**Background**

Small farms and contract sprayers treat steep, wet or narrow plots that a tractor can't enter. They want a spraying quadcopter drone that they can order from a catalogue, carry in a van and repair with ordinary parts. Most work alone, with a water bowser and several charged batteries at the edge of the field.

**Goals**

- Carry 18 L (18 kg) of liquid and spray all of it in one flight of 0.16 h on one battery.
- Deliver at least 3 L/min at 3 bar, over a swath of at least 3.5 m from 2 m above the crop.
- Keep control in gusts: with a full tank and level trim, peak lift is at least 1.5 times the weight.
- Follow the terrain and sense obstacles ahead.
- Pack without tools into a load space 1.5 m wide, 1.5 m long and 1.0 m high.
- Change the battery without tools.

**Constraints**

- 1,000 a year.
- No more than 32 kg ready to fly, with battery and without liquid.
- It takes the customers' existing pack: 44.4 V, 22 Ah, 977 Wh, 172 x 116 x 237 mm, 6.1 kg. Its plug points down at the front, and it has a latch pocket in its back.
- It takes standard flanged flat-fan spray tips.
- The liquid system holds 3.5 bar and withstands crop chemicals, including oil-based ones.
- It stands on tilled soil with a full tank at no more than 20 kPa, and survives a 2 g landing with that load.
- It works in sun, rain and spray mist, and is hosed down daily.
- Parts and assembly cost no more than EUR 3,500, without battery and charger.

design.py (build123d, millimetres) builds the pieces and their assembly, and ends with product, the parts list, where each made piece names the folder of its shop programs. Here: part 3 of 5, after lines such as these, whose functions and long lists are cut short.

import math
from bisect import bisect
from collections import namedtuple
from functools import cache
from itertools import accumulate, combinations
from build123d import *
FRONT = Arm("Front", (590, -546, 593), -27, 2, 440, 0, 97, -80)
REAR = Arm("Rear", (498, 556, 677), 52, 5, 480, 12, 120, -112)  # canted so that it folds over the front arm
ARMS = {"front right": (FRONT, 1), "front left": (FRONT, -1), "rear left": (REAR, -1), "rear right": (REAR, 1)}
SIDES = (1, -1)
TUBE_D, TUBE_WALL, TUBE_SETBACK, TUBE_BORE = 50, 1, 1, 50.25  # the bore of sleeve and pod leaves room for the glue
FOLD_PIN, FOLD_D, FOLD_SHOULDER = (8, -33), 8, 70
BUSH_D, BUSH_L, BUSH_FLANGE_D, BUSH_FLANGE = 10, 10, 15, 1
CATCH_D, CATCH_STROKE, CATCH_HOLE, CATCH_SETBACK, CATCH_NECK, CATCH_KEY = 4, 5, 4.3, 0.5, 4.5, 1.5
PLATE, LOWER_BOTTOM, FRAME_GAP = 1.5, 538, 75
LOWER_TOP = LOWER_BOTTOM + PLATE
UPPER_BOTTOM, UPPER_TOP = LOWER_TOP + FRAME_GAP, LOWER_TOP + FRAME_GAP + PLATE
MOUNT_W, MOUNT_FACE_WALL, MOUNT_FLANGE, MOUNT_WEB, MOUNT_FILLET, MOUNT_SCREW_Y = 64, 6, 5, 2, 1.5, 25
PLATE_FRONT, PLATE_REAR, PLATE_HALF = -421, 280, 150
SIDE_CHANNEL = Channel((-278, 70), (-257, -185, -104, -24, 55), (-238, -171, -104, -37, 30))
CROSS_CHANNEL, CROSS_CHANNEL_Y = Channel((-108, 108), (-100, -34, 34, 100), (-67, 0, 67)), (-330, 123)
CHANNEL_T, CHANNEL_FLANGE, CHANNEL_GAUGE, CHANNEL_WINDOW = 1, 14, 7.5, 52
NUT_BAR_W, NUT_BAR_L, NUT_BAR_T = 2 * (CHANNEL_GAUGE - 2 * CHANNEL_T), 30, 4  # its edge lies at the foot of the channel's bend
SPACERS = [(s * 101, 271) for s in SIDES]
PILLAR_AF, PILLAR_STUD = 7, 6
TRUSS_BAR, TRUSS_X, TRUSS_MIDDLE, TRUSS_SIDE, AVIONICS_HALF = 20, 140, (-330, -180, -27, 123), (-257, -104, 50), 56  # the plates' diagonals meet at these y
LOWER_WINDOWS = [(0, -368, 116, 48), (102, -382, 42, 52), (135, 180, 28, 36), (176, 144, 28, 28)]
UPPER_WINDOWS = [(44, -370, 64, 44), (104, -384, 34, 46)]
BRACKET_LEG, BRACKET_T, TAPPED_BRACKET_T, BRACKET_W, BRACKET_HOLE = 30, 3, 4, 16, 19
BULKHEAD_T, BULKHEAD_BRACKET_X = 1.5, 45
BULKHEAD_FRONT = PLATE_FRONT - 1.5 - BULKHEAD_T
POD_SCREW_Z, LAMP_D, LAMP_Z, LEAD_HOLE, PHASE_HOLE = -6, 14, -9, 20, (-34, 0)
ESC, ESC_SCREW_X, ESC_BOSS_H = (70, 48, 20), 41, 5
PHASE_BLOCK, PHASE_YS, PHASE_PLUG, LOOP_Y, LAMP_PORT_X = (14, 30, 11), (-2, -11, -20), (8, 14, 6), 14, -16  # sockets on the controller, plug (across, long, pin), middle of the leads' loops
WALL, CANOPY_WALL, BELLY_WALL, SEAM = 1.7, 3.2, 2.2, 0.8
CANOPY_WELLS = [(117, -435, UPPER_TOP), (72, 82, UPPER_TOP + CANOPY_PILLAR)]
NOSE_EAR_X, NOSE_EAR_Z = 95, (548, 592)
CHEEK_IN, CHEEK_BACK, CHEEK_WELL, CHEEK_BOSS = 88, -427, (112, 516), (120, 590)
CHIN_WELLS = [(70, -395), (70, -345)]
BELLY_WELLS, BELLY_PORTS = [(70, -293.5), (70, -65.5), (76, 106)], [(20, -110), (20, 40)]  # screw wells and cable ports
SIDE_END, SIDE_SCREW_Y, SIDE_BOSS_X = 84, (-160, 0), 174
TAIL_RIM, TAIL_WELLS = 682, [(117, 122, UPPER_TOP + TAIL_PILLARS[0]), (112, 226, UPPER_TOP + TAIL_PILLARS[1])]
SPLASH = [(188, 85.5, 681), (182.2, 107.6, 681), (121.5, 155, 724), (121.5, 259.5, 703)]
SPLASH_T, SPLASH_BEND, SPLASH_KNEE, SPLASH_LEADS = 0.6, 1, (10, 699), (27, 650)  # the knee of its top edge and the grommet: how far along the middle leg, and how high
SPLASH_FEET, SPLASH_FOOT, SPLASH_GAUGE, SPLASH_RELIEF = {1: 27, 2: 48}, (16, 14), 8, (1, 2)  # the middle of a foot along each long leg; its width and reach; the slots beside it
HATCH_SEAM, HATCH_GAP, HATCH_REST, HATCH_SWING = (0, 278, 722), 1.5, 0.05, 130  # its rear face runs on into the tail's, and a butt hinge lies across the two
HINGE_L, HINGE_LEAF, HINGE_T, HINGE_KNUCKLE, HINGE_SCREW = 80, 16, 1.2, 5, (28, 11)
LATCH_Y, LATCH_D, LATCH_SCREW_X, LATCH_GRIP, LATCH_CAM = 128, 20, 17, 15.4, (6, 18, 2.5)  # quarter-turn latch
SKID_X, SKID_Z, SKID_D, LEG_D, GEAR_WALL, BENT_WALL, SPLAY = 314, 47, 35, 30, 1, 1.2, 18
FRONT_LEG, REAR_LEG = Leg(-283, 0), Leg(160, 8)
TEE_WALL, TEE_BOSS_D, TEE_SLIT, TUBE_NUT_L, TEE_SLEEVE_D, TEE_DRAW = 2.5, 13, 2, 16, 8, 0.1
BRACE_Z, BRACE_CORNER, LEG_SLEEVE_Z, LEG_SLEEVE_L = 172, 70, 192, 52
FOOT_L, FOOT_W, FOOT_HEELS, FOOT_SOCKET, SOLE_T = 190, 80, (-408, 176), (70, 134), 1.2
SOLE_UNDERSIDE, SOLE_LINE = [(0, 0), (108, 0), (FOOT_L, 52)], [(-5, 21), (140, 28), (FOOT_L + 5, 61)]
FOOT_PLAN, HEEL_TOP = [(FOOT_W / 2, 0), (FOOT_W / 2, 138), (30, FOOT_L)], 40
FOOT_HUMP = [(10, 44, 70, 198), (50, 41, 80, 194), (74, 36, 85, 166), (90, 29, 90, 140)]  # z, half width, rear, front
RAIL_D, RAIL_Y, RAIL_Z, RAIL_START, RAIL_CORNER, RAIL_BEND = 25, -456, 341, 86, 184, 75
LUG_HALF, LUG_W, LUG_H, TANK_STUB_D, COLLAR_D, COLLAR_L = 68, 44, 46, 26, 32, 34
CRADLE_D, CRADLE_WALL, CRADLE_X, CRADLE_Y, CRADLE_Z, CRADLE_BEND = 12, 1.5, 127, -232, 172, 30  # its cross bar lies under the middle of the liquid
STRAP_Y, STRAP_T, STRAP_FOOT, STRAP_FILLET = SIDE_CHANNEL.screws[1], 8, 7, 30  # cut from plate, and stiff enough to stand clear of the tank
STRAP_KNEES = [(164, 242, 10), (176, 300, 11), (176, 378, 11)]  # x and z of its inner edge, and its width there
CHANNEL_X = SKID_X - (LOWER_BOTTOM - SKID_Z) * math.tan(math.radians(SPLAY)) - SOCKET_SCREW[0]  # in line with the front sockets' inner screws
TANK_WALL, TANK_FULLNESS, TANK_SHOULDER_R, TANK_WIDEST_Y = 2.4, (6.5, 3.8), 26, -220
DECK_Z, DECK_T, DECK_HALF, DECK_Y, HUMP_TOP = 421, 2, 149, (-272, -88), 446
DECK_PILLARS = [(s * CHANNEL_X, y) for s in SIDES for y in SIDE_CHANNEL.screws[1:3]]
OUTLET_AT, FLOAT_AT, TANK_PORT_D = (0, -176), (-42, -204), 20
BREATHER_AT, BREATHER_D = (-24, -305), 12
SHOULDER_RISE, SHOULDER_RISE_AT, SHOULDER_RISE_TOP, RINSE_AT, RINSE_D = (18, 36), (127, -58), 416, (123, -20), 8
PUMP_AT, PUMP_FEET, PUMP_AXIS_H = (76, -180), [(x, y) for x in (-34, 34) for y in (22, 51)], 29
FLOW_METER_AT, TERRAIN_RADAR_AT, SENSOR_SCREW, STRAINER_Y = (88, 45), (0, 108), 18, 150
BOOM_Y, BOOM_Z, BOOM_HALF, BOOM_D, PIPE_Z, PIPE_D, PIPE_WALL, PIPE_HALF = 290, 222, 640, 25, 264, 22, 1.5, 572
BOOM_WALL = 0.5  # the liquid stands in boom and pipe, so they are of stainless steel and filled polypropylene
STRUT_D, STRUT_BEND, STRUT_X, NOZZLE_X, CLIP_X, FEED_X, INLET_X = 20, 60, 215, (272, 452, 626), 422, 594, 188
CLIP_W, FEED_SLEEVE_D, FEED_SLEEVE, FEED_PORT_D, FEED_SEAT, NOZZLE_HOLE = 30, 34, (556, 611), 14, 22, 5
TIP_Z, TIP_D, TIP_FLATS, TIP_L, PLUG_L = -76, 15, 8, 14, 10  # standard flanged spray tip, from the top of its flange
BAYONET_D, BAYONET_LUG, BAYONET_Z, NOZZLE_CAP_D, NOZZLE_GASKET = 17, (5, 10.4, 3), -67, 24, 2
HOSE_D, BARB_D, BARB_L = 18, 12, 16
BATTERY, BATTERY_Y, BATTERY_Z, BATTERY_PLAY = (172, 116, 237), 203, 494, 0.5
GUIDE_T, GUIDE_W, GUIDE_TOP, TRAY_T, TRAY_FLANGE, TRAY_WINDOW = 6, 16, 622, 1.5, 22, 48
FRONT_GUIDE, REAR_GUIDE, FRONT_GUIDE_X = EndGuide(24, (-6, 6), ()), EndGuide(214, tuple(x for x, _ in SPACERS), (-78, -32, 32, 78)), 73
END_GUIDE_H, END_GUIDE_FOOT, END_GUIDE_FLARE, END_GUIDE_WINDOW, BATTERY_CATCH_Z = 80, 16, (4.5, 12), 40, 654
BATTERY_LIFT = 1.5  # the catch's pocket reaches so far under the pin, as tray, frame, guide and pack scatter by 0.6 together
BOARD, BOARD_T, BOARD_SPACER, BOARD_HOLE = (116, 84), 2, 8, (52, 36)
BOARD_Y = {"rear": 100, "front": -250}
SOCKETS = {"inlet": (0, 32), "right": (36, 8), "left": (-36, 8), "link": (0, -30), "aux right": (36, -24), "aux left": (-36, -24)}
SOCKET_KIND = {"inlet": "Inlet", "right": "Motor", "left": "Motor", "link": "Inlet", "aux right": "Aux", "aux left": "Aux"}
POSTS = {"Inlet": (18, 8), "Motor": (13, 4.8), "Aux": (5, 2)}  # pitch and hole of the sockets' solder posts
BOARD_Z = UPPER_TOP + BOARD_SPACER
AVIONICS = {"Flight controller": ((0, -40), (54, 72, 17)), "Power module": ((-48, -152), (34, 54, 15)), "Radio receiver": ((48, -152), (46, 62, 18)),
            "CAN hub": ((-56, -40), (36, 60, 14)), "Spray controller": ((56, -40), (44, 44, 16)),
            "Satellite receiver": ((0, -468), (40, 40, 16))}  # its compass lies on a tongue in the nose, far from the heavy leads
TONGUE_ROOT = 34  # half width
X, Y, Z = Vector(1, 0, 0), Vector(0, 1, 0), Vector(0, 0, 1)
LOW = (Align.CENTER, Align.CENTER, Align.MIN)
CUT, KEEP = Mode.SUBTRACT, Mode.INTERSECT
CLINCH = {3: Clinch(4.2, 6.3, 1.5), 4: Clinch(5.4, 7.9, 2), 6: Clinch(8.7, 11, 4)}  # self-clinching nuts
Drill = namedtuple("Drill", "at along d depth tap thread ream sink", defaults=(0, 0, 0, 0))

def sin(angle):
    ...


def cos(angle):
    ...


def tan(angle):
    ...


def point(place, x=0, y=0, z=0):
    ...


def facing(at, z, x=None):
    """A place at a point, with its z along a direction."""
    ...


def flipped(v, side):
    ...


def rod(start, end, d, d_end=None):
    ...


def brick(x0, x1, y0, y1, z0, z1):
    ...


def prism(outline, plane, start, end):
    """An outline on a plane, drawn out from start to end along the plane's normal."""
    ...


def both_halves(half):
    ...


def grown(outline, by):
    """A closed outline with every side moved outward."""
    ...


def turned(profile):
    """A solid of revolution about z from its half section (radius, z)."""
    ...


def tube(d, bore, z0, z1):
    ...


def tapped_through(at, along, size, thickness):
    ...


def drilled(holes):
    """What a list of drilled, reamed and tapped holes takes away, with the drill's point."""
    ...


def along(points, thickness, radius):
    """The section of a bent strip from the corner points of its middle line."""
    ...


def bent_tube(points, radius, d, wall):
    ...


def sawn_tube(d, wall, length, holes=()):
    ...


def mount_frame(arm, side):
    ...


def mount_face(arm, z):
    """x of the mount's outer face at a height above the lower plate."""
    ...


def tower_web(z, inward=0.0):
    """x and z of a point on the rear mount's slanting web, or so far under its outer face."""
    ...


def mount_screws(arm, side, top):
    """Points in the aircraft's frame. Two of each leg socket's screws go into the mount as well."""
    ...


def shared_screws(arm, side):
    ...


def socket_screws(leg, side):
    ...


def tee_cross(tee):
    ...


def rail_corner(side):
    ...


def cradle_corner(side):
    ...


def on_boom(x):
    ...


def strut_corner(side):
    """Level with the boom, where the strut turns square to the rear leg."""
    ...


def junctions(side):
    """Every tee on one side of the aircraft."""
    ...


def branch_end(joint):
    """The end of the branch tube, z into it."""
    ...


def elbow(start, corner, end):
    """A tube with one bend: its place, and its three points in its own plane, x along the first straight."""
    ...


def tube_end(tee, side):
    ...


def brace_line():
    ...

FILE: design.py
def strut_line(side=1):
    return elbow(tube_end("Boom tee", side), strut_corner(side), tube_end("Strut tee", side))


def rail_line(side=1):
    return elbow(Vector(side * RAIL_START, RAIL_Y, RAIL_Z), rail_corner(side), tube_end("Rail tee", side))


@cache
def make_brace():
    return bent_tube(brace_line()[1], RAIL_BEND, RAIL_D, BENT_WALL)


def strut_holes():
    joint = junctions(1)["Boom tee"]
    return [Drill(Vector(tee_cross(joint.tee).length - joint.seat, 0, STRUT_D / 2), -Z, 4.3, STRUT_D + 2)]


@cache
def make_boom_strut():
    with BuildPart() as strut:
        add(bent_tube(strut_line()[1], STRUT_BEND, STRUT_D, BENT_WALL))
        add(drilled(strut_holes()), mode=CUT)
    return strut.part


LEG_SLEEVE = [(LEG_D / 2 + 0.05, 0), (LEG_D / 2 + 1.8, 0), (LEG_D / 2 + 2.3, 0.5), (LEG_D / 2 + 2.3, LEG_SLEEVE_L - 0.5), (LEG_D / 2 + 1.8, LEG_SLEEVE_L), (LEG_D / 2 + 0.05, LEG_SLEEVE_L)]


def make_leg_sleeve():
    """Covers the brace's hole in the legs that have no brace."""
    return turned(LEG_SLEEVE)


@cache
def make_rail():
    return bent_tube(rail_line()[1], RAIL_BEND, RAIL_D, BENT_WALL)


COLLAR_STEP = RAIL_START - LUG_HALF - 1
STUB_BORE, RAIL_BORE = TANK_STUB_D + 0.6, RAIL_D + 0.2
RAIL_COLLAR = [(STUB_BORE / 2, 1), (STUB_BORE / 2 + 1, 0), (COLLAR_D / 2 + 0.2, 0), (COLLAR_D / 2 + 1.2, 1), (COLLAR_D / 2 + 1.2, 7), (COLLAR_D / 2, 8.5), (COLLAR_D / 2, COLLAR_L - 1), (COLLAR_D / 2 - 1, COLLAR_L),
               (RAIL_BORE / 2, COLLAR_L), (RAIL_BORE / 2, COLLAR_STEP), (STUB_BORE / 2, COLLAR_STEP)]


def collar_holes():
    return [tapped_through((0, -COLLAR_D / 2, COLLAR_L - 8), Y, 4, 3.5)]


@cache
def make_rail_collar():
    with BuildPart() as collar:
        add(turned(RAIL_COLLAR))
        add(drilled(collar_holes()), mode=CUT)
    return collar.part

def cradle_frame():
    rise = on_boom(CRADLE_X) - cradle_corner(1)
    return facing((0, CRADLE_Y, CRADLE_Z), X.cross(rise), X)


def cradle_points():
    length = (branch_end(junctions(1)["Cradle tee"]).position - cradle_corner(1)).length
    return [Vector(x, y, 0) for x, y in ((CRADLE_X, round(length, 1)), (CRADLE_X, 0), (-CRADLE_X, 0), (-CRADLE_X, round(length, 1)))]


def on_cradle(side, y):
    rise = on_boom(side * CRADLE_X) - cradle_corner(side)
    return cradle_corner(side) + rise * ((y - CRADLE_Y) / rise.Y)


def cradle_holes():
    joint, r = junctions(1)["Cradle tee"], CRADLE_D / 2
    cross, strap = (joint.frame.position - cradle_corner(1)).length - tee_cross(joint.tee).length, (on_cradle(1, STRAP_Y) - cradle_corner(1)).length
    return [hole for s in SIDES for hole in (Drill(Vector(s * CRADLE_X, cross, r), -Z, 4.3, CRADLE_D + 2), Drill(Vector(s * (CRADLE_X + r), strap, 0), X * -s, 4.3, CRADLE_D + 2))]


@cache
def make_cradle():
    with BuildPart() as cradle:
        add(bent_tube(cradle_points(), CRADLE_BEND, CRADLE_D, CRADLE_WALL))
        add(drilled(cradle_holes()), mode=CUT)
    return cradle.part


def strap_holes():
    eye = on_cradle(1, STRAP_Y) + Vector(CRADLE_D / 2 + STRAP_FOOT, -STRAP_Y, 0)
    return [Drill(eye, -X, 4.3, STRAP_FOOT + 2), Drill(Vector(CHANNEL_X, 0, DECK_Z), -Z, 4.3, STRAP_FOOT + 2)]


@cache
def strap_outline():
    """In x and z, from the side of the cradle up round the tank to the underside of the deck."""
    x, z, under = CRADLE_X + CRADLE_D / 2, on_cradle(1, STRAP_Y).Z, DECK_Z - STRAP_FOOT
    inner = [(x, z - 6), (x, z + 12), *(knee[:2] for knee in STRAP_KNEES), (DECK_HALF + 2, under), (CHANNEL_X - 6, under)]
    outer = [(x + STRAP_FOOT, z - 6), (x + STRAP_FOOT, z + 8), *((u + width, v + rise) for (u, v, width), rise in zip(STRAP_KNEES, (-3, -1, 3))), (DECK_HALF + 7, DECK_Z), (CHANNEL_X - 6, DECK_Z)]
    with BuildSketch() as strap:
        Polygon(*grown(inner + outer[::-1], 0), align=None)
        fillet([v for v in strap.vertices() if z + 20 < v.Y < under - 1], STRAP_FILLET)
        for corner in (inner[1], outer[1], inner[-2], outer[-2]):
            fillet(strap.vertices().sort_by_distance(corner)[0], 6)
    return strap.sketch


@cache
def make_tank_strap():
    with BuildPart() as strap:
        extrude(Plane.XZ * strap_outline(), amount=STRAP_T / 2, both=True)
        add(drilled(strap_holes()), mode=CUT)
    return strap.part


def under_sole_line():
    return prism([(-5, -5), (FOOT_L + 5, -5), *reversed(SOLE_LINE)], Plane.YZ, -60, 60)


def sole_body(inset=0.0):
    with BuildPart() as sole:
        with BuildSketch() as plan:
            Polygon(*grown(both_halves(FOOT_PLAN), -inset), align=None)
            fillet(plan.vertices(), 9 - inset)
        extrude(amount=110)
        add(prism(grown([(-10, 0), *SOLE_UNDERSIDE[1:], (FOOT_L + 5, 55), (FOOT_L + 5, 120), (-10, 120)], -inset), Plane.YZ, -60, 60), mode=KEEP)
    return sole.part


@cache
def make_sole():
    with BuildPart() as sole:
        add(sole_body())
        add(sole_body(SOLE_T), mode=CUT)
        add(under_sole_line(), mode=KEEP)
    return sole.part


def foot_bore():
    """The skid's socket, and the groove in the heel that clears the tee."""
    return [rod((0, -1, SKID_Z), (0, FOOT_SOCKET[0], SKID_Z), SKID_D + 2 * TEE_WALL + 1), rod((0, -1, SKID_Z), (0, FOOT_SOCKET[1], SKID_Z), SKID_D - 1.5)]


@cache
def make_foot():
    """y runs from the heel to the toe."""
    with BuildPart() as hump:
        for z, half, rear, front in FOOT_HUMP:
            with BuildSketch(Plane.XY.offset(z)):
                with Locations((0, (rear + front) / 2)):
                    RectangleRounded(2 * half, front - rear, 14)
        loft()
        fillet(hump.faces().sort_by(Axis.Z)[-1].edges(), 7)
    with BuildPart() as foot:
        with Locations((0, 60, 0)):
            Box(FOOT_W + 2, 122, HEEL_TOP, align=LOW)
        fillet(foot.faces().sort_by(Axis.Z)[-1].edges(), 9)
        add(hump.part)
        add(sole_body(), mode=KEEP)
        add(under_sole_line() - sole_body(SOLE_T), mode=CUT)
        add(foot_bore(), mode=CUT)
    return foot.part


# ======== Boom
def boom_holes():
    """The boom lies along z from its left end, y up."""
    r = BOOM_D / 2
    return [*(Drill(Vector(0, -r, BOOM_HALF + s * x), Y, NOZZLE_HOLE, 4) for s in SIDES for x in NOZZLE_X), *(Drill(Vector(0, r, BOOM_HALF + s * FEED_X), -Y, 8, 4) for s in SIDES)]


@cache
def make_boom():
    return sawn_tube(BOOM_D, BOOM_WALL, 2 * BOOM_HALF, boom_holes())


def feed_pipe_holes():
    return [Drill(Vector(0, PIPE_D / 2, PIPE_HALF + INLET_X), -Y, 8, 5)]


@cache
def make_feed_pipe():
    return sawn_tube(PIPE_D, PIPE_WALL, 2 * PIPE_HALF, feed_pipe_holes())


PLUG_R = BOOM_D / 2 - BOOM_WALL - 0.05
END_PLUG = [(0, -10), (PLUG_R - 0.6, -10), (PLUG_R, -9.4), (PLUG_R, 0), (BOOM_D / 2, 0), (BOOM_D / 2, 5), (BOOM_D / 2 - 3.5, PLUG_L), (0, PLUG_L)]
PLUG_HOLE, FLUSH_HOLE = Drill(Z * -10, Z, 21, 10), tapped_through((0, 0, PLUG_L), -Z, 10, PLUG_L)


@cache
def make_end_plug():
    """Its screw comes out for draining and flushing the boom."""
    with BuildPart() as plug:
        add(turned(END_PLUG))
        add(drilled([PLUG_HOLE, FLUSH_HOLE]), mode=CUT)
    return plug.part


CLIP_GAP, CLIP_BOSS = 0.6, 4.6
CLIP_SCREW_Z = (PIPE_Z - BOOM_Z + (BOOM_D - PIPE_D) / 2) / 2


@cache
def make_pipe_clip():
    """One half: the tubes run along x, the boom at y = 0 and the feed pipe above it in y."""
    rise = PIPE_Z - BOOM_Z
    with BuildPart() as clip:
        with BuildSketch(Plane.YZ):
            for y, d in ((0, BOOM_D), (rise, PIPE_D)):
                with Locations((y, 0)):
                    Circle(d / 2 + TEE_WALL)
            with Locations((rise / 2, 0)):
                Rectangle(rise, 2 * CLIP_BOSS)
            for y, d in ((0, BOOM_D), (rise, PIPE_D)):
                with Locations((y, 0)):
                    Circle(d / 2, mode=CUT)
            split(bisect_by=Plane.XZ.offset(-CLIP_GAP), keep=Keep.BOTTOM)
        extrude(amount=CLIP_W / 2, both=True)
        add(prism([(-CLIP_W / 2, CLIP_GAP), (CLIP_W / 2, CLIP_GAP), (CLIP_W / 2 - 0.4, 20), (0.4 - CLIP_W / 2, 20)], Plane.XZ, -70, 30), mode=KEEP)
        add(rod((0, CLIP_SCREW_Z, -1), (0, CLIP_SCREW_Z, 10), 4.5), mode=CUT)
    return clip.part


# ======== Frame
def mirrored(spots):
    return [(s * x, y) for s in SIDES for x, y, *_ in spots]


def flat(points):
    return [(p.X, p.Y) for p in points]


def mount_corner(arm, x, y):
    return tuple(point(mount_frame(arm, 1), x, y))[:2]


def bulkhead_brackets():
    return [(s * BULKHEAD_BRACKET_X, BULKHEAD_FRONT + BULKHEAD_T + BRACKET_HOLE) for s in SIDES]


def cover_brackets():
    return [(s * (SIDE_BOSS_X - BRACKET_HOLE), y) for s in SIDES for y in SIDE_SCREW_Y]


TRAY_HALF = BATTERY[0] / 2 + BATTERY_PLAY + GUIDE_T
TRAY_SCREWS = [(s * (TRAY_HALF + 15), BATTERY_Y + y) for s in SIDES for y in (-30, 30)]
TRAY_W, TRAY_WINDOW_X, GUIDE_SCREW_Z = 80, (-54, 0, 54), (506, 526)
BAY_HALF = BATTERY[1] / 2 + BATTERY_PLAY
END_GUIDE_GAUGE = SPACERS[0][1] - BATTERY_Y - BAY_HALF
FRONT_GUIDE_SCREWS = [(s * FRONT_GUIDE_X + x, BATTERY_Y - BAY_HALF - END_GUIDE_GAUGE) for s in SIDES for x in FRONT_GUIDE.screws]


def board_screws():
    return [(a * BOARD_HOLE[0], y + b * BOARD_HOLE[1]) for y in BOARD_Y.values() for a in SIDES for b in SIDES]


def channel_screws():
    return [(s * CHANNEL_X, y) for s in SIDES for y in SIDE_CHANNEL.screws] + [(x, y) for y in CROSS_CHANNEL_Y for x in CROSS_CHANNEL.screws]


def channel_points():
    middle = CHANNEL_T / 2
    return [(CHANNEL_FLANGE, middle), (middle, middle), (middle, FRAME_GAP - middle), (CHANNEL_FLANGE, FRAME_GAP - middle)]


def channel_holes(channel):
    middle = sum(channel.ends) / 2
    return [Drill(Vector(CHANNEL_GAUGE, y - middle, z), into, CLINCH[4].hole, CHANNEL_T + 2) for y in channel.screws for z, into in ((0, Z), (FRAME_GAP, -Z))]


@cache
def make_channel(channel):
    """Its length lies along y, and its flanges point to +x."""
    start, end = channel.ends
    with BuildPart() as web:
        extrude(Plane.XZ * along(channel_points(), CHANNEL_T, CHANNEL_T), amount=(end - start) / 2, both=True)
        with BuildSketch(Plane.YZ):
            with Locations(*((y - (start + end) / 2, FRAME_GAP / 2) for y in channel.windows)):
                Circle(CHANNEL_WINDOW / 2)
        extrude(amount=CHANNEL_T, mode=CUT)
        add(drilled(channel_holes(channel)), mode=CUT)
    return web.part


@cache
def nut_bar_outline():
    with BuildSketch() as bar:
        RectangleRounded(NUT_BAR_W, NUT_BAR_L, 1)
    return bar.sketch


def nut_bar_holes():
    return [tapped_through((0, 0, 0), Z, 4, NUT_BAR_T)]


def make_nut_bar():
    """Takes the stud of the pillar that the tank hangs on, and spreads its pull along the side channel's lower flange, beside the web."""
    return cut_plate(nut_bar_outline(), NUT_BAR_T, nut_bar_holes())


def lower_nuts():
    """Clinch nuts on top of the lower plate."""
    return flat(p for s in SIDES for p in socket_screws(FRONT_LEG, s)[2:] + socket_screws(REAR_LEG, s)[:2] if abs(p.X) > PLATE_HALF) + TRAY_SCREWS + mirrored(CHIN_WELLS + BELLY_WELLS)


def upper_nuts():
    """Clinch nuts under the upper plate, by their thread."""
    return {4: cover_brackets() + mirrored([*CANOPY_WELLS, *TAIL_WELLS, splash_screw(2)]) + FRONT_GUIDE_SCREWS, 3: board_screws()}


def clinch_holes(spots, thickness, size=4):
    return [Drill(Vector(x, y, thickness), -Z, CLINCH[size].hole, thickness + 2) for x, y in spots]


def on_diagonal(a, b, x):
    return (x, a[1] + (b[1] - a[1]) * (x - a[0]) / (b[0] - a[0]))


def truss(upper):
    """The cells between a plate's bars, by their middle lines. The upper plate has bars for the boards' spacers, and seats for the avionics."""
    middle, side = [(0, y) for y in TRUSS_MIDDLE], [(TRUSS_X, y) for y in TRUSS_SIDE]
    whole, right = [], [[middle[0], (118, TRUSS_MIDDLE[0]), side[0]]]
    for k, (front, knot, rear) in enumerate(zip(middle, side, middle[1:])):
        if upper and k != 1:
            a, b = (on_diagonal(end, knot, BOARD_HOLE[0]) for end in (front, rear))
            whole.append([front, a, b, rear, (-b[0], b[1]), (-a[0], a[1])])
            right.append([a, knot, b])
        else:
            whole.append([front, knot, rear, (-TRUSS_X, knot[1])])
    for front, knot, rear in zip(side, middle[1:], side[1:]):
        right.append([front, rear, *((on_diagonal(knot, end, AVIONICS_HALF) for end in (rear, front)) if upper else [knot])])
    return whole + [[(s * x, y) for x, y in cell] for s in SIDES for cell in right]


def plate_outline(half, cells, windows, screws, bay_half):
    with BuildSketch() as cutouts:
        for cell in cells:
            Polygon(*grown(cell, -TRUSS_BAR / 2), align=None)
        fillet(cutouts.vertices(), 4)
    with BuildSketch() as plate:
        Polygon(*grown(both_halves(half), 0), align=None)
        fillet(plate.vertices(), 3)
        add(cutouts.sketch, mode=CUT)
        with Locations((0, BATTERY_Y)):
            RectangleRounded(2 * TRAY_HALF + 1, 2 * bay_half, 2, mode=CUT)
        for x, y, width, length in windows:
            with Locations(*{(s * x, y) for s in SIDES}):
                RectangleRounded(width, length, 10, mode=CUT)
        with Locations(*screws):
            Circle(2.25, mode=CUT)
    return plate.sketch


@cache
def lower_outline():
    front, rear, w = mount_face(FRONT, 0) - 0.5, mount_face(REAR, 0) - 0.5, MOUNT_W / 2
    half = [(136, PLATE_FRONT), (140, -392), mount_corner(FRONT, front, -w), mount_corner(FRONT, front, w), (176, -290), (176, -248), (PLATE_HALF, -248), (PLATE_HALF, 44), (186, 60),
            mount_corner(REAR, -74, -w - 2), mount_corner(REAR, rear, -w), mount_corner(REAR, rear, w), (126, 226), (109, PLATE_REAR)]
    screws = flat(p for arm, s in ARMS.values() for p in mount_screws(arm, s, False) + shared_screws(arm, s)) + channel_screws() + bulkhead_brackets()
    return plate_outline(half, truss(False), LOWER_WINDOWS, screws, BAY_HALF)


def lower_plate_holes():
    return clinch_holes(lower_nuts() + SPACERS, PLATE)


@cache
def upper_outline():
    front, rear, w = mount_face(FRONT, FRAME_GAP) - 0.5, tower_web(FRAME_GAP)[0] - MOUNT_FILLET, MOUNT_W / 2
    ear_x, ear_y, _ = CANOPY_WELLS[0]
    tabs = [(x, y + dy) for y in SIDE_SCREW_Y for x, dy in ((PLATE_HALF, -24), (166, -11), (166, 11), (PLATE_HALF, 24))]
    ((_, middle), (width, length, _)), (first, *_, last) = AVIONICS["Satellite receiver"], SPLASH
    half = [(width / 2 - 4, middle - length / 2), (width / 2 - 4, middle), (TONGUE_ROOT, PLATE_FRONT), (ear_x - 11, PLATE_FRONT), (ear_x - 9, ear_y - 7), (ear_x + 9, ear_y - 7), (140, -415), (140, -392),
            mount_corner(FRONT, front, -w), mount_corner(FRONT, front, w), (PLATE_HALF, -282), *tabs, (PLATE_HALF, 50), (172, 76), (first[0] - 8, 76), (first[0], first[1] + 4), mount_corner(REAR, rear, 4 - w),
            mount_corner(REAR, rear, 50), (last[0] + 1, last[1] - 3), (109, PLATE_REAR)]
    screws = flat(p for arm, s in ARMS.values() for p in mount_screws(arm, s, True)) + mirrored([splash_screw(1)]) + channel_screws() + SPACERS + bulkhead_brackets()
    return plate_outline(half, truss(True), UPPER_WINDOWS, screws, BAY_HALF + 1)


def upper_plate_holes():
    return [hole for size, spots in upper_nuts().items() for hole in clinch_holes(spots, PLATE, size)]


@cache
def deck_outline():
    with BuildSketch() as deck:
        with Locations((0, sum(DECK_Y) / 2)):
            RectangleRounded(2 * DECK_HALF, DECK_Y[1] - DECK_Y[0], 14)
            with Locations((-51, 0)), GridLocations(27, 0, 6, 1):
                SlotOverall(152, 22, 90, mode=CUT)
            with Locations((PUMP_AT[0] + 6, -36)):
                RectangleRounded(92, 80, 9, mode=CUT)
            with Locations((PUMP_AT[0], 45)):
                RectangleRounded(50, 62, 9, mode=CUT)
        with Locations(*DECK_PILLARS):
            Circle(2.25, mode=CUT)
    return deck.sketch


def pump_screws():
    return [(PUMP_AT[0] + x, PUMP_AT[1] + y) for x, y in PUMP_FEET]


def deck_holes():
    return clinch_holes(pump_screws(), DECK_T)


def cut_plate(outline, thickness, holes):
    with BuildPart() as plate:
        extrude(outline, amount=thickness)
        add(drilled(holes), mode=CUT)
    return plate.part


def make_lower_plate():
    return cut_plate(lower_outline(), PLATE, lower_plate_holes())


def make_upper_plate():
    return cut_plate(upper_outline(), PLATE, upper_plate_holes())


def make_tank_deck():
    return cut_plate(deck_outline(), DECK_T, deck_holes())


RADAR_Z, RADAR_SCREW_X, BULKHEAD_SCREW_Z = 578, 22, (LOWER_TOP + BRACKET_HOLE, UPPER_BOTTOM - BRACKET_HOLE)


@cache
def bulkhead_outline():
    """y of this outline is the aircraft's z."""
    with BuildSketch() as bulkhead:
        Polygon(*both_halves([(118, 498), (136, 530), (136, UPPER_BOTTOM - 3)]), align=None)
        fillet(bulkhead.vertices(), 4)
        with Locations((0, 526)):
            RectangleRounded(184, 36, 8, mode=CUT)
        with Locations(*mirrored([(70, 580), (116, 556)])):
            RectangleRounded(24, 46, 8, mode=CUT)
        with Locations((0, 555), (0, 600)):
            RectangleRounded(62, 12, 5, mode=CUT)
        with Locations(*mirrored([(BULKHEAD_BRACKET_X, z) for z in BULKHEAD_SCREW_Z] + [(RADAR_SCREW_X, RADAR_Z)])):
            Circle(2.25, mode=CUT)
        with Locations(*mirrored([CHEEK_BOSS])):
            Circle(1.7, mode=CUT)
        with Locations((0, RADAR_Z)):
            Circle(7, mode=CUT)
    return bulkhead.sketch


def bulkhead_nuts():
    return mirrored([CHEEK_WELL, *((NOSE_EAR_X, z) for z in NOSE_EAR_Z)])


def bulkhead_holes():
    return clinch_holes(bulkhead_nuts(), BULKHEAD_T)


def make_bulkhead():
    return cut_plate(bulkhead_outline(), BULKHEAD_T, bulkhead_holes())


def bracket_holes(threaded):
    foot, upright = ((BRACKET_HOLE, 0, 0), Y), ((0, BRACKET_HOLE, 0), X)
    if threaded:
        return [tapped_through(*foot, 4, TAPPED_BRACKET_T), tapped_through(*upright, 4, TAPPED_BRACKET_T)]
    return [Drill(Vector(foot[0]), Y, 4.5, BRACKET_T + 2), Drill(Vector(upright[0]), X, 3.4, BRACKET_T + 2)]


@cache
def make_bracket(threaded):
    """Stock angle, its foot along x."""
    wall = TAPPED_BRACKET_T if threaded else BRACKET_T
    with BuildPart() as bracket:
        with BuildSketch():
            Rectangle(BRACKET_LEG, wall, align=Align.MIN)
            Rectangle(wall, BRACKET_LEG, align=Align.MIN)
        extrude(amount=BRACKET_W / 2, both=True)
        add(drilled(bracket_holes(threaded)), mode=CUT)
    return bracket.part


def tray_points():
    x, low, high = TRAY_HALF + TRAY_T / 2, BATTERY_Z - TRAY_T / 2, LOWER_BOTTOM - TRAY_T / 2
    return [(-x - TRAY_FLANGE, high), (-x, high), (-x, low), (x, low), (x, high), (x + TRAY_FLANGE, high)]


@cache
def make_battery_tray():
    with BuildPart() as tray:
        extrude(Plane.XZ * along(tray_points(), TRAY_T, 2), amount=TRAY_W / 2, both=True)
        add([rod((x, y - BATTERY_Y, LOWER_BOTTOM - 3), (x, y - BATTERY_Y, LOWER_TOP), 4.5) for x, y in TRAY_SCREWS], mode=CUT)
        add([rod((x, 0, BATTERY_Z - TRAY_T), (x, 0, BATTERY_Z), TRAY_WINDOW) for x in TRAY_WINDOW_X], mode=CUT)
        add([rod((-TRAY_HALF - 3, 0, z), (TRAY_HALF + 3, 0, z), 4.5) for z in GUIDE_SCREW_Z], mode=CUT)
    return tray.part


GUIDE_BOTTOM = BATTERY_Z + 3


def guide_holes():
    return [Drill(Vector(GUIDE_T / 2, 0, z - GUIDE_BOTTOM), -X, 5, GUIDE_T + 2) for z in GUIDE_SCREW_Z]


@cache
def make_battery_guide():
    length = GUIDE_TOP - GUIDE_BOTTOM
    with BuildPart() as guide:
        Box(GUIDE_T, GUIDE_W, length + GUIDE_T, align=LOW)
        split(bisect_by=Plane((0, 0, length), z_dir=(-1, 0, 1)), keep=Keep.BOTTOM)  # lead-in
        add(drilled(guide_holes()), mode=CUT)
    return guide.part


def end_guide_points():
    """The middle line, x away from the pack and z up from the upper plate."""
    middle, (out, length) = TRAY_T / 2, END_GUIDE_FLARE
    return [(END_GUIDE_FOOT, middle), (middle, middle), (middle, END_GUIDE_H - length), (middle + out, END_GUIDE_H)]


def end_guide_holes(guide):
    return [Drill(Vector(TRAY_T, 0, BATTERY_CATCH_Z - UPPER_TOP), -X, CLINCH[6].hole, TRAY_T + 2)] * (guide is REAR_GUIDE)


@cache
def make_end_guide(guide):
    """The rear one spans from spacer to spacer, and carries the catch that holds the pack down."""
    with BuildPart() as sheet:
        extrude(Plane.XZ * along(end_guide_points(), TRAY_T, 2), amount=guide.width / 2, both=True)
        add([rod((END_GUIDE_GAUGE, y, 0), (END_GUIDE_GAUGE, y, TRAY_T), 4.5) for y in guide.screws], mode=CUT)
        if guide.windows:
            add([rod((0, y, BATTERY_CATCH_Z - UPPER_TOP), (TRAY_T, y, BATTERY_CATCH_Z - UPPER_TOP), END_GUIDE_WINDOW) for y in guide.windows] + drilled(end_guide_holes(guide)), mode=CUT)
    return sheet.part


def splash_leg(k):
    """The middle plane of one leg of the right splash wall, at floor level: x along it, y up, z outward; and its length."""
    start, end = (Vector(corner[:2]) for corner in SPLASH[k:k + 2])
    return Plane(start, end - start, (end - start).cross(Z)), (end - start).length


def splash_screw(k):
    return tuple(splash_leg(k)[0].from_local_coords((SPLASH_FEET[k], 0, -SPLASH_GAUGE)))[:2]


def splash_top(k):
    """The top edge of a long leg; it is level across the bends."""
    length, (_, _, start), (_, _, end) = splash_leg(k)[1], *SPLASH[k:k + 2]
    return [(2, start), SPLASH_KNEE, (length - 2, end)] if k == 1 else [(2, start), (length, end)]


@cache
def make_splash_wall(side=1):
    if side < 0:
        return mirror(make_splash_wall(), Plane.YZ)
    (width, reach), (slot, high), over = SPLASH_FOOT, SPLASH_RELIEF, SPLASH[2][2] + 5
    middle, last = splash_leg(1)[0], splash_leg(2)[0]
    foot = along([(0, UPPER_TOP + high), (0, UPPER_TOP + SPLASH_T / 2), (reach, UPPER_TOP + SPLASH_T / 2)], SPLASH_T, SPLASH_BEND)
    with BuildPart() as wall:
        extrude(Pos(0, 0, UPPER_TOP) * along([corner[:2] for corner in SPLASH], SPLASH_T, SPLASH_BEND), amount=SPLASH[2][2] - UPPER_TOP, dir=Z)
        add(prism([(-40, SPLASH[0][2]), *splash_top(1), (splash_top(1)[-1][0], over), (-40, over)], middle, -20, 20), mode=CUT)
        add(prism([*splash_top(2), (splash_top(2)[-1][0], over), (2, over)], last, -2, 2), mode=CUT)
        for k, at in SPLASH_FEET.items():
            plane = splash_leg(k)[0]
            add(plane * brick(at - width / 2 - slot, at + width / 2 + slot, UPPER_TOP, UPPER_TOP + high, -1, 1), mode=CUT)
            extrude(Plane(plane.from_local_coords((at, 0, 0)), -plane.z_dir, plane.x_dir) * foot, amount=width / 2, both=True)
            add(rod((*splash_screw(k), UPPER_TOP), (*splash_screw(k), UPPER_TOP + 1), 4.5), mode=CUT)
        add(middle * rod((*SPLASH_LEADS, -1), (*SPLASH_LEADS, 1), LEAD_HOLE), mode=CUT)
    return wall.part


def splash_entry(side):
    """The outer face of the splash wall at its grommet, z outward."""
    plane = splash_leg(1)[0]
    return facing(flipped(plane.from_local_coords((*SPLASH_LEADS, SPLASH_T / 2)), side), flipped(plane.z_dir, side))


def make_pad(size):
    with BuildPart() as pad:
        with BuildSketch():
            RectangleRounded(*size[:2], 6)
        extrude(amount=size[2])
    return pad.part


@cache
def make_power_board():
    with BuildPart() as board:
        with BuildSketch():
            RectangleRounded(*BOARD, 4)
            with GridLocations(2 * BOARD_HOLE[0], 2 * BOARD_HOLE[1], 2, 2):
                Circle(1.6, mode=CUT)
            for name, spot in SOCKETS.items():
                pitch, hole = POSTS[SOCKET_KIND[name]]
                with Locations(spot), GridLocations(pitch, 0, 2, 1):
                    Circle(hole / 2, mode=CUT)
        extrude(amount=BOARD_T)
    return board.part


# ======== Bought parts, modelled to their outside sizes
HEADS = {"ISO4762": {3: (5.5, 3), 4: (7, 4), 5: (8.5, 5), 6: (10, 6)}, "ISO7380": {3: (5.7, 1.65), 4: (7.6, 2.2), 5: (9.5, 2.75), 6: (10.5, 3.3)}, "TAPPING": {2.9: (5.5, 2.4)}}
NUTS = {3: (5.5, 2.4, 4), 4: (7, 3.2, 5), 5: (8, 4.7, 6.2), 6: (10, 5.2, 7)}


@cache
def make_screw(standard, d, length):
    head, high = HEADS[standard][d]
    r, tip = head / 2, (0.8 * d, 0.1 * d) if standard == "TAPPING" else (0.12 * d, 0.38 * d)
    crown = [(r, 0.9 * high), (0.9 * r, high)] if standard == "ISO4762" else [(r, 0.15 * high), (0.9 * r, 0.4 * high), (0.68 * r, 0.75 * high), (0.42 * r, high)]
    with BuildPart() as screw:
        add(turned([(0, -length), (tip[1], -length), (d / 2, tip[0] - length), (d / 2, 0), (r, 0), *crown, (0, high)]))
        with BuildSketch(Plane.XY.offset(high)):
            RegularPolygon(d * (0.45 if standard == "ISO4762" else 0.33), 6)
        extrude(amount=-0.55 * high, mode=CUT)
    return screw.part


@cache
def make_nut(d):
    flats, hexagon, high = NUTS[d]
    with BuildPart() as nut:
        with BuildSketch():
            RegularPolygon(flats / 2, 6, major_radius=False)
        extrude(amount=hexagon)
        Cylinder(0.46 * flats, high, align=LOW)
        Cylinder(d / 2, high, align=LOW, mode=CUT)
    return nut.part


@cache
def make_pillar(length, d=4):
    """Hexagon spacer, male and female."""
    with BuildPart() as pillar:
        with BuildSketch():
            RegularPolygon((PILLAR_AF if d == 4 else 5.5) / 2, 6, major_radius=False)
        extrude(amount=length)
        add(rod((0, 0, -PILLAR_STUD), (0, 0, 0), d))
        add(rod((0, 0, length - min(12, length - 2)), (0, 0, length), d), mode=CUT)
    return pillar.part


def make_board_damper():
    return turned([(0, -PILLAR_STUD), (1.5, -PILLAR_STUD), (1.5, 0), (4, 0), (4, BOARD_SPACER), (1.5, BOARD_SPACER), (1.5, BOARD_SPACER - 5), (0, BOARD_SPACER - 5)])


def make_tube_nut(tube_d, wall):
    """Threaded M6 insert for a tube's end: two webs on a hub."""
    r = tube_d / 2 - wall - 0.05
    return turned([(3, 0), (r, 0), (r, 3), (5, 3), (5, TUBE_NUT_L - 3), (r, TUBE_NUT_L - 3), (r, TUBE_NUT_L - 0.8), (r - 0.8, TUBE_NUT_L), (3, TUBE_NUT_L)])


def make_fold_bush():
    bore = FOLD_D / 2 + 0.03
    return turned([(bore, -BUSH_L), (BUSH_D / 2 - 0.4, -BUSH_L), (BUSH_D / 2 + 0.025, 0.8 - BUSH_L), (BUSH_D / 2 + 0.025, 0), (BUSH_FLANGE_D / 2, 0), (BUSH_FLANGE_D / 2, BUSH_FLANGE), (bore, BUSH_FLANGE)])


def make_fold_bolt():
    """Shoulder screw ISO 7379: both bushes and both cheeks bear on its ground shoulder."""
    r, end = FOLD_D / 2 - 0.015, -FOLD_SHOULDER
    with BuildPart() as bolt:
        add(turned([(0, end - 11), (2.3, end - 11), (3, end - 10.3), (3, end), (r - 0.4, end), (r, end + 0.4), (r, 0), (6.5, 0), (6.5, 5), (6, 5.5), (0, 5.5)]))
        with BuildSketch(Plane.XY.offset(5.5)):
            RegularPolygon(2, 6, major_radius=False)
        extrude(amount=-3.3, mode=CUT)
    return bolt.part


def make_tube_bushing():
    """Its rounded throat keeps the leads off the cut ends of tube and sleeve."""
    r = TUBE_D / 2 - TUBE_WALL + 0.03
    return turned([(r - 0.8, -TUBE_SETBACK), (TUBE_D / 2 - 0.1, -TUBE_SETBACK), (TUBE_D / 2 - 0.1, 0), (r, 0), (r, 9.4), (r - 0.6, 10), (r - 1.6, 10), (r - 3.6, 4), (r - 3.4, 1.6), (r - 2.3, -0.2)])


@cache
def make_catch(catch):
    """The body of a spring latch pin, from the face of the wall. A flat in its bore keys the pin; the spring in its chamber is not drawn."""
    nose, chamber = CATCH_SETBACK - catch.wall, (CATCH_NECK + 0.5, CATCH_NECK + 2.5 + CATCH_STROKE)
    with BuildPart() as body_:
        add([rod((0, 0, nose), (0, 0, CATCH_NECK), 6), rod((0, 0, CATCH_NECK), (0, 0, catch.barrel), 7.9)])
        with BuildSketch(Plane.XY.offset(catch.barrel)):
            RegularPolygon(4, 6, major_radius=False)
        extrude(amount=-4)
        add([rod((0, 0, nose), (0, 0, catch.barrel), CATCH_D + 0.06), rod((0, 0, chamber[0]), (0, 0, chamber[1]), 5.6)], mode=CUT)
        add(brick(-CATCH_D / 2, CATCH_D / 2, CATCH_KEY + 0.03, CATCH_D / 2 + 0.5, chamber[1], catch.barrel))
    return body_.part


@cache
def make_catch_pin(catch):
    """Bevelled toward +y, so that what comes from there pushes it back; its straight side holds. A flat on the knob shows the bevel's side."""
    tip, collar, top = CATCH_SETBACK - catch.wall - CATCH_STROKE, CATCH_NECK + 0.5, catch.barrel
    with BuildPart() as pin:
        add(turned([(0, tip), (CATCH_D / 2, tip), (CATCH_D / 2, collar), (2.7, collar), (2.7, collar + 2), (CATCH_D / 2, collar + 2), (CATCH_D / 2, top), (3.5, top), (3.5, top + 3), (6.5, top + 5), (6.5, top + 8),
                    (5, top + 9), (0, top + 9)]))
        split(bisect_by=Plane((0, -CATCH_D / 2 + 0.3, tip), z_dir=(0, -1, 1)))
        add([brick(-CATCH_D, CATCH_D, CATCH_KEY, CATCH_D, collar + 2, top), brick(-7, 7, 5, 7, top, top + 9)], mode=CUT)
    return pin.part


def make_thin_nut():
    with BuildPart() as nut:
        with BuildSketch():
            RegularPolygon(NUTS[6][0] / 2, 6, major_radius=False)
            Circle(3, mode=CUT)
        extrude(amount=3)
    return nut.part


def make_hinge_leaf(leaf):
    """A leaf of the hatch's butt hinge, about the seam. The tail's (1) has the outer knuckles, the pin and the lug that stops the hatch's (-1)."""
    r, half, third = HINGE_KNUCKLE / 2, HINGE_L / 2, HINGE_L / 4
    on_axis = lambda x0, x1, d: rod((x0, 0, r), (x1, 0, r), d)
    opened = lambda reach: (-reach * cos(HATCH_SWING) - (r - HINGE_T) * sin(HATCH_SWING), r + reach * sin(HATCH_SWING) - (r - HINGE_T) * cos(HATCH_SWING))
    with BuildPart() as plate:
        add(brick(-half, half, leaf * (r + 0.2), leaf * HINGE_LEAF, 0, HINGE_T))
        for x0, x1 in ((-half, -third - 0.1), (third + 0.1, half)) if leaf > 0 else ((-third, third),):
            add([on_axis(x0, x1, 2 * r), brick(x0, x1, 0, leaf * (r + 1), 0, HINGE_T)])
        if leaf > 0:
            add([on_axis(-half, half, 2), prism([(r + 0.5, HINGE_T), (r + 0.5, r + 2), opened(4), opened(7), (8, HINGE_T)], Plane.YZ, -6, 6)])
        else:
            add(on_axis(-half, half, 2.1), mode=CUT)
        add([rod((s * HINGE_SCREW[0], leaf * HINGE_SCREW[1], 0), (s * HINGE_SCREW[0], leaf * HINGE_SCREW[1], HINGE_T), 3.4) for s in SIDES], mode=CUT)
    return plate.part


def make_hatch_latch():
    """The housing, from the underside of the hatch; the window in its skirt ends the cam's quarter turn."""
    width, _, thick = LATCH_CAM
    with BuildPart() as housing:
        with BuildSketch():
            SlotCenterToCenter(2 * LATCH_SCREW_X - 10, LATCH_D + 2)
            with Locations((LATCH_SCREW_X, 0), (-LATCH_SCREW_X, 0)):
                Circle(1.7, mode=CUT)
        extrude(amount=-HINGE_T)
        add([rod((0, 0, 0), (0, 0, WALL + 0.5), LATCH_D - 0.2), rod((0, 0, -LATCH_GRIP - thick), (0, 0, 0), 14)])
        add([rod((0, 0, -LATCH_GRIP - thick), (0, 0, WALL + 1), 8.6), brick(-width / 2, 8, -8, width / 2, -LATCH_GRIP - thick, 0.05 - LATCH_GRIP)], mode=CUT)
    return housing.part


def make_latch_wing():
    """Wing, stem and cam; shut, the cam lies under the edge of the tail cover's notch."""
    (width, reach, thick), top = LATCH_CAM, WALL + 0.55
    with BuildPart() as wing:
        add([rod((0, 0, -LATCH_GRIP - thick), (0, 0, top), 8.5), rod((0, 0, top), (0, 0, top + 1.5), LATCH_D - 1), Pos(0, 0, top) * case(4, LATCH_D - 2, 9, 1.5)])
        add(brick(-width / 2, width / 2, -reach, 0, -LATCH_GRIP - thick, -LATCH_GRIP))
    return wing.part


def make_clinch_nut(size):
    hole, d, height = CLINCH[size]
    return turned([(size / 2, -0.9), (hole / 2, -0.9), (hole / 2, 0), (d / 2, 0), (d / 2, height), (size / 2, height)])


def case(width, length, height, radius=4):
    with BuildPart() as box:
        with BuildSketch():
            RectangleRounded(width, length, radius)
        extrude(amount=height)
        chamfer(box.faces().sort_by(Axis.Z)[-1].edges(), min(1.5, radius / 2))
    return box.part

def port_row(width):
    """x of the sockets at each end of a module, by their number from the middle."""
    each_side = 2 if width > 50 else 1
    return {k: k * width / (each_side + 3) for k in range(-each_side, each_side + 1)}


def make_module(size, aerials=False):
    """A cased module with a row of keyed sockets at each end."""
    width, length, height = size
    with BuildPart() as module:
        add(case(*size))
        for s in SIDES:
            add([brick(x - 4, x + 4, s * (length / 2 - 1), s * (length / 2 + 3), 4, 10) for x in port_row(width).values()])
            if aerials:
                add(rod((s * 16, 5 - length / 2, height - 1), (s * 16, 5 - length / 2, height + 70), 6, 4.5))
        add(brick(-width / 3, width / 3, -length / 3, length / 3, height - 0.5, height), mode=CUT)
    return module.part


def phase_sockets():
    """The mouths of the three bullet sockets on top of the speed controller, z out of them."""
    return [facing((0, y, ESC[2] + PHASE_BLOCK[2] / 2), X) for y in PHASE_YS]


def lamp_socket():
    return facing((LAMP_PORT_X, -ESC[1] / 2, ESC[2] - 7), -Y, X)


def make_speed_controller():
    (length, width, height), (_, long, pin), lamp = PHASE_BLOCK, PHASE_PLUG, PLUGS["Lamp"]
    with BuildPart() as esc:
        add(case(*ESC))
        with BuildSketch(Plane.XY.offset(ESC_BOSS_H)):
            RectangleRounded(2 * ESC_SCREW_X + 10, 14, 4)
            with Locations((ESC_SCREW_X, 0), (-ESC_SCREW_X, 0)):
                Circle(1.7, mode=CUT)
        extrude(amount=2)
        add([brick(-26, 26, y - 1, y + 1, ESC[2] - 3, ESC[2]) for y in range(-15, 16, 5)], mode=CUT)
        add(Pos(-length / 2, PHASE_YS[1], ESC[2] - 3) * case(length, width, height + 3, 1))
        add([*(at * rod((0, 0, -long / 2), (0, 0, 0), pin) for at in phase_sockets()), lamp_socket() * keyed(lamp[0] - 2, lamp[1] - 2, -lamp[2] / 2, 0)], mode=CUT)
    return esc.part


def make_phase_plug():
    d, long, pin = PHASE_PLUG
    return turned([(0, -long / 2), (pin / 2 - 0.5, -long / 2), (pin / 2 + 0.025, 0.5 - long / 2), (pin / 2 + 0.025, 0), (d / 2, 0), (d / 2, long), (0, long)])


def make_lamp():
    return turned([(0, -12), (LAMP_D / 2 - 0.05, -12), (LAMP_D / 2 - 0.05, 0), (LAMP_D / 2 + 1, 0), (LAMP_D / 2 + 1, 1), (LAMP_D / 2 - 2, 2.5), (0, 3)])


PLUGS = {"Inlet": (36, 17, 20), "Motor": (25, 13, 14), "Aux": (11, 6, 10), "Lamp": (8, 5, 8)}
BULLETS = {1: ("Motor plug", 11), -1: ("Motor return plug", 9.5)}  # single poles, which pass the arm's grommets; the larger will not enter the other's well


def keyed(width, depth, z0, z1):
    """The D-shaped section that lets a plug go in one way only."""
    w, d = width / 2, depth / 2
    return prism([(-w, -d), (w - d / 2, -d), (w, -d / 2), (w, d / 2), (w - d / 2, d), (-w, d)], Plane.XY, z0, z1)


def keyed_taper(width, depth, z0, z1, by):
    """A lead-in: the keyed section at z0, larger by so much all round at z1."""
    return Solid.make_loft([keyed(width + 2 * more, depth + 2 * more, z, z + 1).faces().sort_by(Axis.Z)[0].outer_wire() for z, more in ((z0, 0), (z1, by))])


def make_socket(kind):
    (width, depth, height), (pitch, hole) = PLUGS[kind], POSTS[kind]
    with BuildPart() as socket:
        if kind == "Motor":
            add(case(width, depth, height, 1))
            add([rod((pole * pitch / 2, 0, height / 2), (pole * pitch / 2, 0, height), d - 2) for pole, (_, d) in BULLETS.items()], mode=CUT)
        else:
            add(keyed(width, depth, 0, height))
            add([keyed(width - 2, depth - 2, height / 2, height), keyed_taper(width - 2, depth - 2, height - 1, height, 0.5)], mode=CUT)
        add([rod((s * pitch / 2, 0, -BOARD_T - 1), (s * pitch / 2, 0, 0), hole - 0.3) for s in SIDES])
    return socket.part


def make_bullet(pole):
    r, height = BULLETS[pole][1] / 2, PLUGS["Motor"][2]
    return turned([(0, -height / 2), (r - 1.5, -height / 2), (r - 0.975, 0.5 - height / 2), (r - 0.975, 0), (r, 0), (r, height), (0, height)])


def make_plug(kind, blank=False):
    """A plug or, blank, the sealing cap of an unused socket."""
    width, depth, height = PLUGS[kind]
    with BuildPart() as plug:
        add([keyed(width, depth, 0, 2.5 if blank else height), keyed(width - 1.95, depth - 1.95, -(4 if blank else height / 2), 0)])
    return plug.part


def make_battery():
    """With a handle and its switch sunk in the top, a pocket for the catch, and a tapered plug on a lug that goes down into the rear board."""
    (width, length, height), (plug_w, plug_d, plug_h) = BATTERY, PLUGS["Inlet"]
    y, z, catch = BOARD_Y["rear"] + SOCKETS["inlet"][1] - BATTERY_Y, BOARD_Z + BOARD_T + plug_h - BATTERY_Z, BATTERY_CATCH_Z - BATTERY_Z
    with BuildPart() as battery:
        add(case(width, length, height, 8))
        chamfer(battery.faces().sort_by(Axis.Z)[0].edges(), 2.5)
        add(brick(-22, 22, y - 11, -length / 2 + 1, z + 0.5, z + 50))
        add([Pos(0, y, z) * keyed(plug_w - 2.1, plug_d - 2.1, -7.5, 1), Pos(0, y, z) * keyed_taper(plug_w - 4.5, plug_d - 4.5, -9.5, -7.5, 1.2)])
        add([brick(-45, 45, y0, y0 + 24, height - 18, height) for y0 in (-14, 22)] + [brick(-45, 45, -14, 46, height - 34, height - 9)], mode=CUT)
        add([Pos(65, 30, 0) * tube(20, 16, height - 2, height), brick(-6, 6, length / 2 - 5, length / 2, catch - CATCH_D / 2 - BATTERY_LIFT, catch + 6)], mode=CUT)
    return battery.part


def make_sensor(width, length, height, screw_x):
    """A sealed unit with two M4 holes in its back, z = 0."""
    with BuildPart() as sensor:
        add(case(width, length, height, 6))
        add([rod((s * screw_x, 0, 0), (s * screw_x, 0, 9), 4) for s in SIDES], mode=CUT)
    return sensor.part


def make_camera():
    with BuildPart() as camera:
        add(case(52, 16, 22, 3))
        add(rod((0, 0, -1.5), (0, 0, 0), 8))
    return camera.part


def barbed(solid, passages, bore=8):
    with BuildPart() as fitting:
        add(solid)
        add([rod(a, b, bore) for a, b in passages], mode=CUT)
    return fitting.part


def make_flow_meter():
    ends = (-48, 0, 15), (48, 0, 15)
    return barbed([make_sensor(60, 32, 27, SENSOR_SCREW), rod(*ends, 12)], [ends])


VALVE_D, VALVE_END, OUTLET_Z = 14, -26, -15


def make_tank_outlet():
    """A three-way cock, spin-welded into the floor: its barb points to the rear, its drain spout forward."""
    with BuildPart() as outlet:
        add([rod((0, 0, 0), (0, 0, TANK_WALL), TANK_PORT_D), rod((0, 0, -3), (0, 0, 0), 30), rod((0, 0, VALVE_END - 6), (0, 0, -3), 22), rod((0, -22, OUTLET_Z), (0, 30, OUTLET_Z), BARB_D)])
        add([rod((0, 0, VALVE_END - 6), (0, 0, -5), VALVE_D), brick(-3, 12, -12, 12, VALVE_END - 6, VALVE_END)], mode=CUT)
        add([rod((0, 0, -5), (0, 0, TANK_WALL), 7.9), rod((0, -22, OUTLET_Z), (0, 30, OUTLET_Z), 7.9)], mode=CUT)
    return outlet.part


def make_outlet_plug():
    """Its handle points where the liquid goes: to the pump, nowhere, or to the drain."""
    r = VALVE_D / 2 - 0.01
    return barbed([rod((0, 0, VALVE_END - 6), (0, 0, -5), 2 * r), brick(-3, 3, 0, 30, VALVE_END - 6, VALVE_END - 0.2)], [((0, 0, OUTLET_Z - 4.5), (0, 0, -5)), ((0, 0, OUTLET_Z), (0, 8, OUTLET_Z))], 7.9)


def make_float_switch():
    return turned([(0, -9), (9, -9), (9, -3), (7, -3), (7, 5), (4, 5), (4, 14), (6.5, 14), (6.5, 30), (4, 30), (4, 40), (0, 40)])


def make_grommet(hole, bore, length, lip=0):
    """Its flange lies on z = 0; the lip that catches behind the wall is drawn as a shank a little larger than the hole."""
    r, flange = hole / 2 + 0.3, hole / 2 + 1.5
    lips = [(bore / 2 + 2, 3), (bore / 2 + 1.5, 3 + lip)] if lip else []
    return turned([(bore / 2, -length), (r, -length), (r, 0), (flange, 0), (flange, 3), *lips, (bore / 2, 3 + lip)])


def make_breather():
    with BuildPart() as breather:
        with BuildLine() as path:
            Spline((0, 0, 6), (-28, -10, 24), (-72, -34, 10), (-106, -50, -10), tangents=(Z, (-2, -1, -1)))
        with BuildSketch(Plane.XY.offset(6)):
            Circle(8)
            Circle(3, mode=CUT)
        sweep(path=path.wire())
        add([tube(BREATHER_D + 0.5, 6, -TANK_WALL - 2, 0), tube(20, 6, 0, 6)])
    return breather.part


def make_rinse_plug():
    r = RINSE_D / 2 + 0.3
    return turned([(0, -8), (r - 1, -8), (r, -6), (r, 0), (r + 2, 0), (r + 2, 2), (2.5, 3), (2.5, 10), (5.5, 12), (5.5, 14), (0, 15)])


def make_strainer():
    """In from the front, out to the side; its clip on the cradle tube (along y) is drawn as a closed ring."""
    return barbed([rod((0, -12, 0), (0, 12, 0), CRADLE_D + 8) - rod((0, -12, 0), (0, 12, 0), CRADLE_D), brick(-4, 4, -10, 10, -14, -8), rod((0, -24, -25), (0, 26, -25), 28), rod((0, -44, -25), (0, 0, -25), 12),
                   rod((0, 12, -25), (34, 12, -25), 12)], [((0, -44, -25), (0, 18, -25)), ((0, 12, -25), (34, 12, -25))], 7.9)


PUMP_IN, PUMP_OUT = Vector(68, -48, PUMP_AXIS_H), Vector(41, 0, 40)


def make_pump():
    """On the deck, the motor to the rear, the nylon head and its ports to the front."""
    h = PUMP_AXIS_H
    with BuildPart() as pump:
        with BuildSketch():
            with Locations((0, 32)):
                RectangleRounded(80, 50, 5)
            with Locations(*PUMP_FEET):
                Circle(2.25, mode=CUT)
        extrude(amount=3.5)
        add([rod((0, -20, h), (0, 62, h), 52), Pos(0, -40, 1) * case(60, 42, 56, 6), brick(29, 50, -60, -21, 14, 50), rod(PUMP_IN, PUMP_IN - X * 20, 12), rod(PUMP_OUT, PUMP_OUT - Y * 22, 12)])
        add([brick(x - 1.5, x + 1.5, -58, -22, 53, 57) for x in range(-20, 21, 10)], mode=CUT)
        add([rod((0, -14, h), (0, 56, h), 40.2), rod((0, -40, h), (0, -14, h), 8.2)], mode=CUT)
        add([rod(PUMP_IN, PUMP_IN - X * 31, 7.9), rod(PUMP_OUT, PUMP_OUT - Y * 52, 7.9), rod((41, -48, h - 4.5), (41, -48, 45), 9)], mode=CUT)
    return pump.part


def make_pump_rotor():
    with BuildPart() as rotor:
        add([rod((0, -13.9, PUMP_AXIS_H), (0, 55.9, PUMP_AXIS_H), 40), rod((0, -39, PUMP_AXIS_H), (0, -13.9, PUMP_AXIS_H), 8)])
    return rotor.part


def make_nozzle_body():
    """Clamps round the boom (along x); the knob at its back is the anti-drip valve, and its two lugs take a quarter-turn cap."""
    ring_, end, (width, reach, height) = rod((-13, 0, 0), (13, 0, 0), BOOM_D + 10), TIP_Z + NOZZLE_GASKET, BAYONET_LUG
    with BuildPart() as nozzle:
        add([ring_, rod((0, 0, -10), (0, 0, -30), 17), Pos(0, 0, -50) * case(34, 28, 25, 3), rod((0, 0, -37), (0, 24, -37), 20), rod((0, 0, -50), (0, 0, -60), 13), rod((0, 0, -60), (0, 0, end), BAYONET_D)])
        add(brick(-width / 2, width / 2, -reach, reach, BAYONET_Z - height, BAYONET_Z) & rod((0, 0, end), (0, 0, 0), 2 * reach))
        add([rod((-13, 0, 0), (13, 0, 0), BOOM_D), rod((0, 0, 0), (0, 0, end), NOZZLE_HOLE)], mode=CUT)
    return nozzle.part


def tip_key(z0, z1, play=0.0):
    """The round nose with two flats that lines the fan up with the boom."""
    return rod((0, 0, z0), (0, 0, z1), 11 + play) & brick(-8, 8, -(TIP_FLATS + play) / 2, (TIP_FLATS + play) / 2, z0, z1)


def make_nozzle_cap():
    """Goes on over the lugs across the boom, and is turned a quarter to its stop, over a detent; its slot carries the tip round."""
    top, floor, (width, reach, height) = BAYONET_Z + 4, TIP_Z - 2, BAYONET_LUG
    groove = rod((0, 0, BAYONET_Z - height - 0.2), (0, 0, BAYONET_Z), 2 * reach + 0.4)
    with BuildPart() as cap:
        add(turned([(0, floor - 2), (NOZZLE_CAP_D / 2 - 2, floor - 2), (NOZZLE_CAP_D / 2, floor), (NOZZLE_CAP_D / 2, top), (0, top)]))
        add(brick(-NOZZLE_CAP_D / 2 - 4, NOZZLE_CAP_D / 2 + 4, -1.5, 1.5, floor, top))
        add([rod((0, 0, floor), (0, 0, top), BAYONET_D + 0.2), tip_key(floor - 2, floor, 0.2)], mode=CUT)
        add([groove & brick(-s * (width / 2 + 0.1), s * 20, -s * (width / 2 + 0.1), s * 20, floor, top) for s in SIDES], mode=CUT)
        add(rod((0, 0, BAYONET_Z - 1), (0, 0, top), 2 * reach + 0.4) & brick(-20, 20, -width / 2 - 0.1, width / 2 + 0.1, floor, top), mode=CUT)
    return cap.part


def make_nozzle_tip(off_centre=False):
    """A calibrated flat-fan tip; the off-centre one throws toward +x only."""
    with BuildPart() as tip:
        add([rod((0, 0, -2), (0, 0, 0), TIP_D), tip_key(-TIP_L, -2)])
        add(turned([(0, 0), (NOZZLE_HOLE / 2, 0), (NOZZLE_HOLE / 2, 2.6 - TIP_L), (0, 1 - TIP_L)]), mode=CUT)
        add(prism([(0, 1.6 - TIP_L), *((s * 2.6 * tan(30), -TIP_L - 1) for s in SIDES)], Plane.YZ, -1 if off_centre else -TIP_D, TIP_D), mode=CUT)
    return tip.part


def make_flush_screw():
    with BuildPart() as plug:
        add(turned([(0, -8), (4.2, -8), (5, -7.2), (5, 0), (8, 0), (8, 2.5), (6.5, 4), (0, 4)]))
        with BuildSketch(Plane.XY.offset(4)):
            RegularPolygon(2.5, 6, major_radius=False)
        extrude(amount=-4, mode=CUT)
    return plug.part
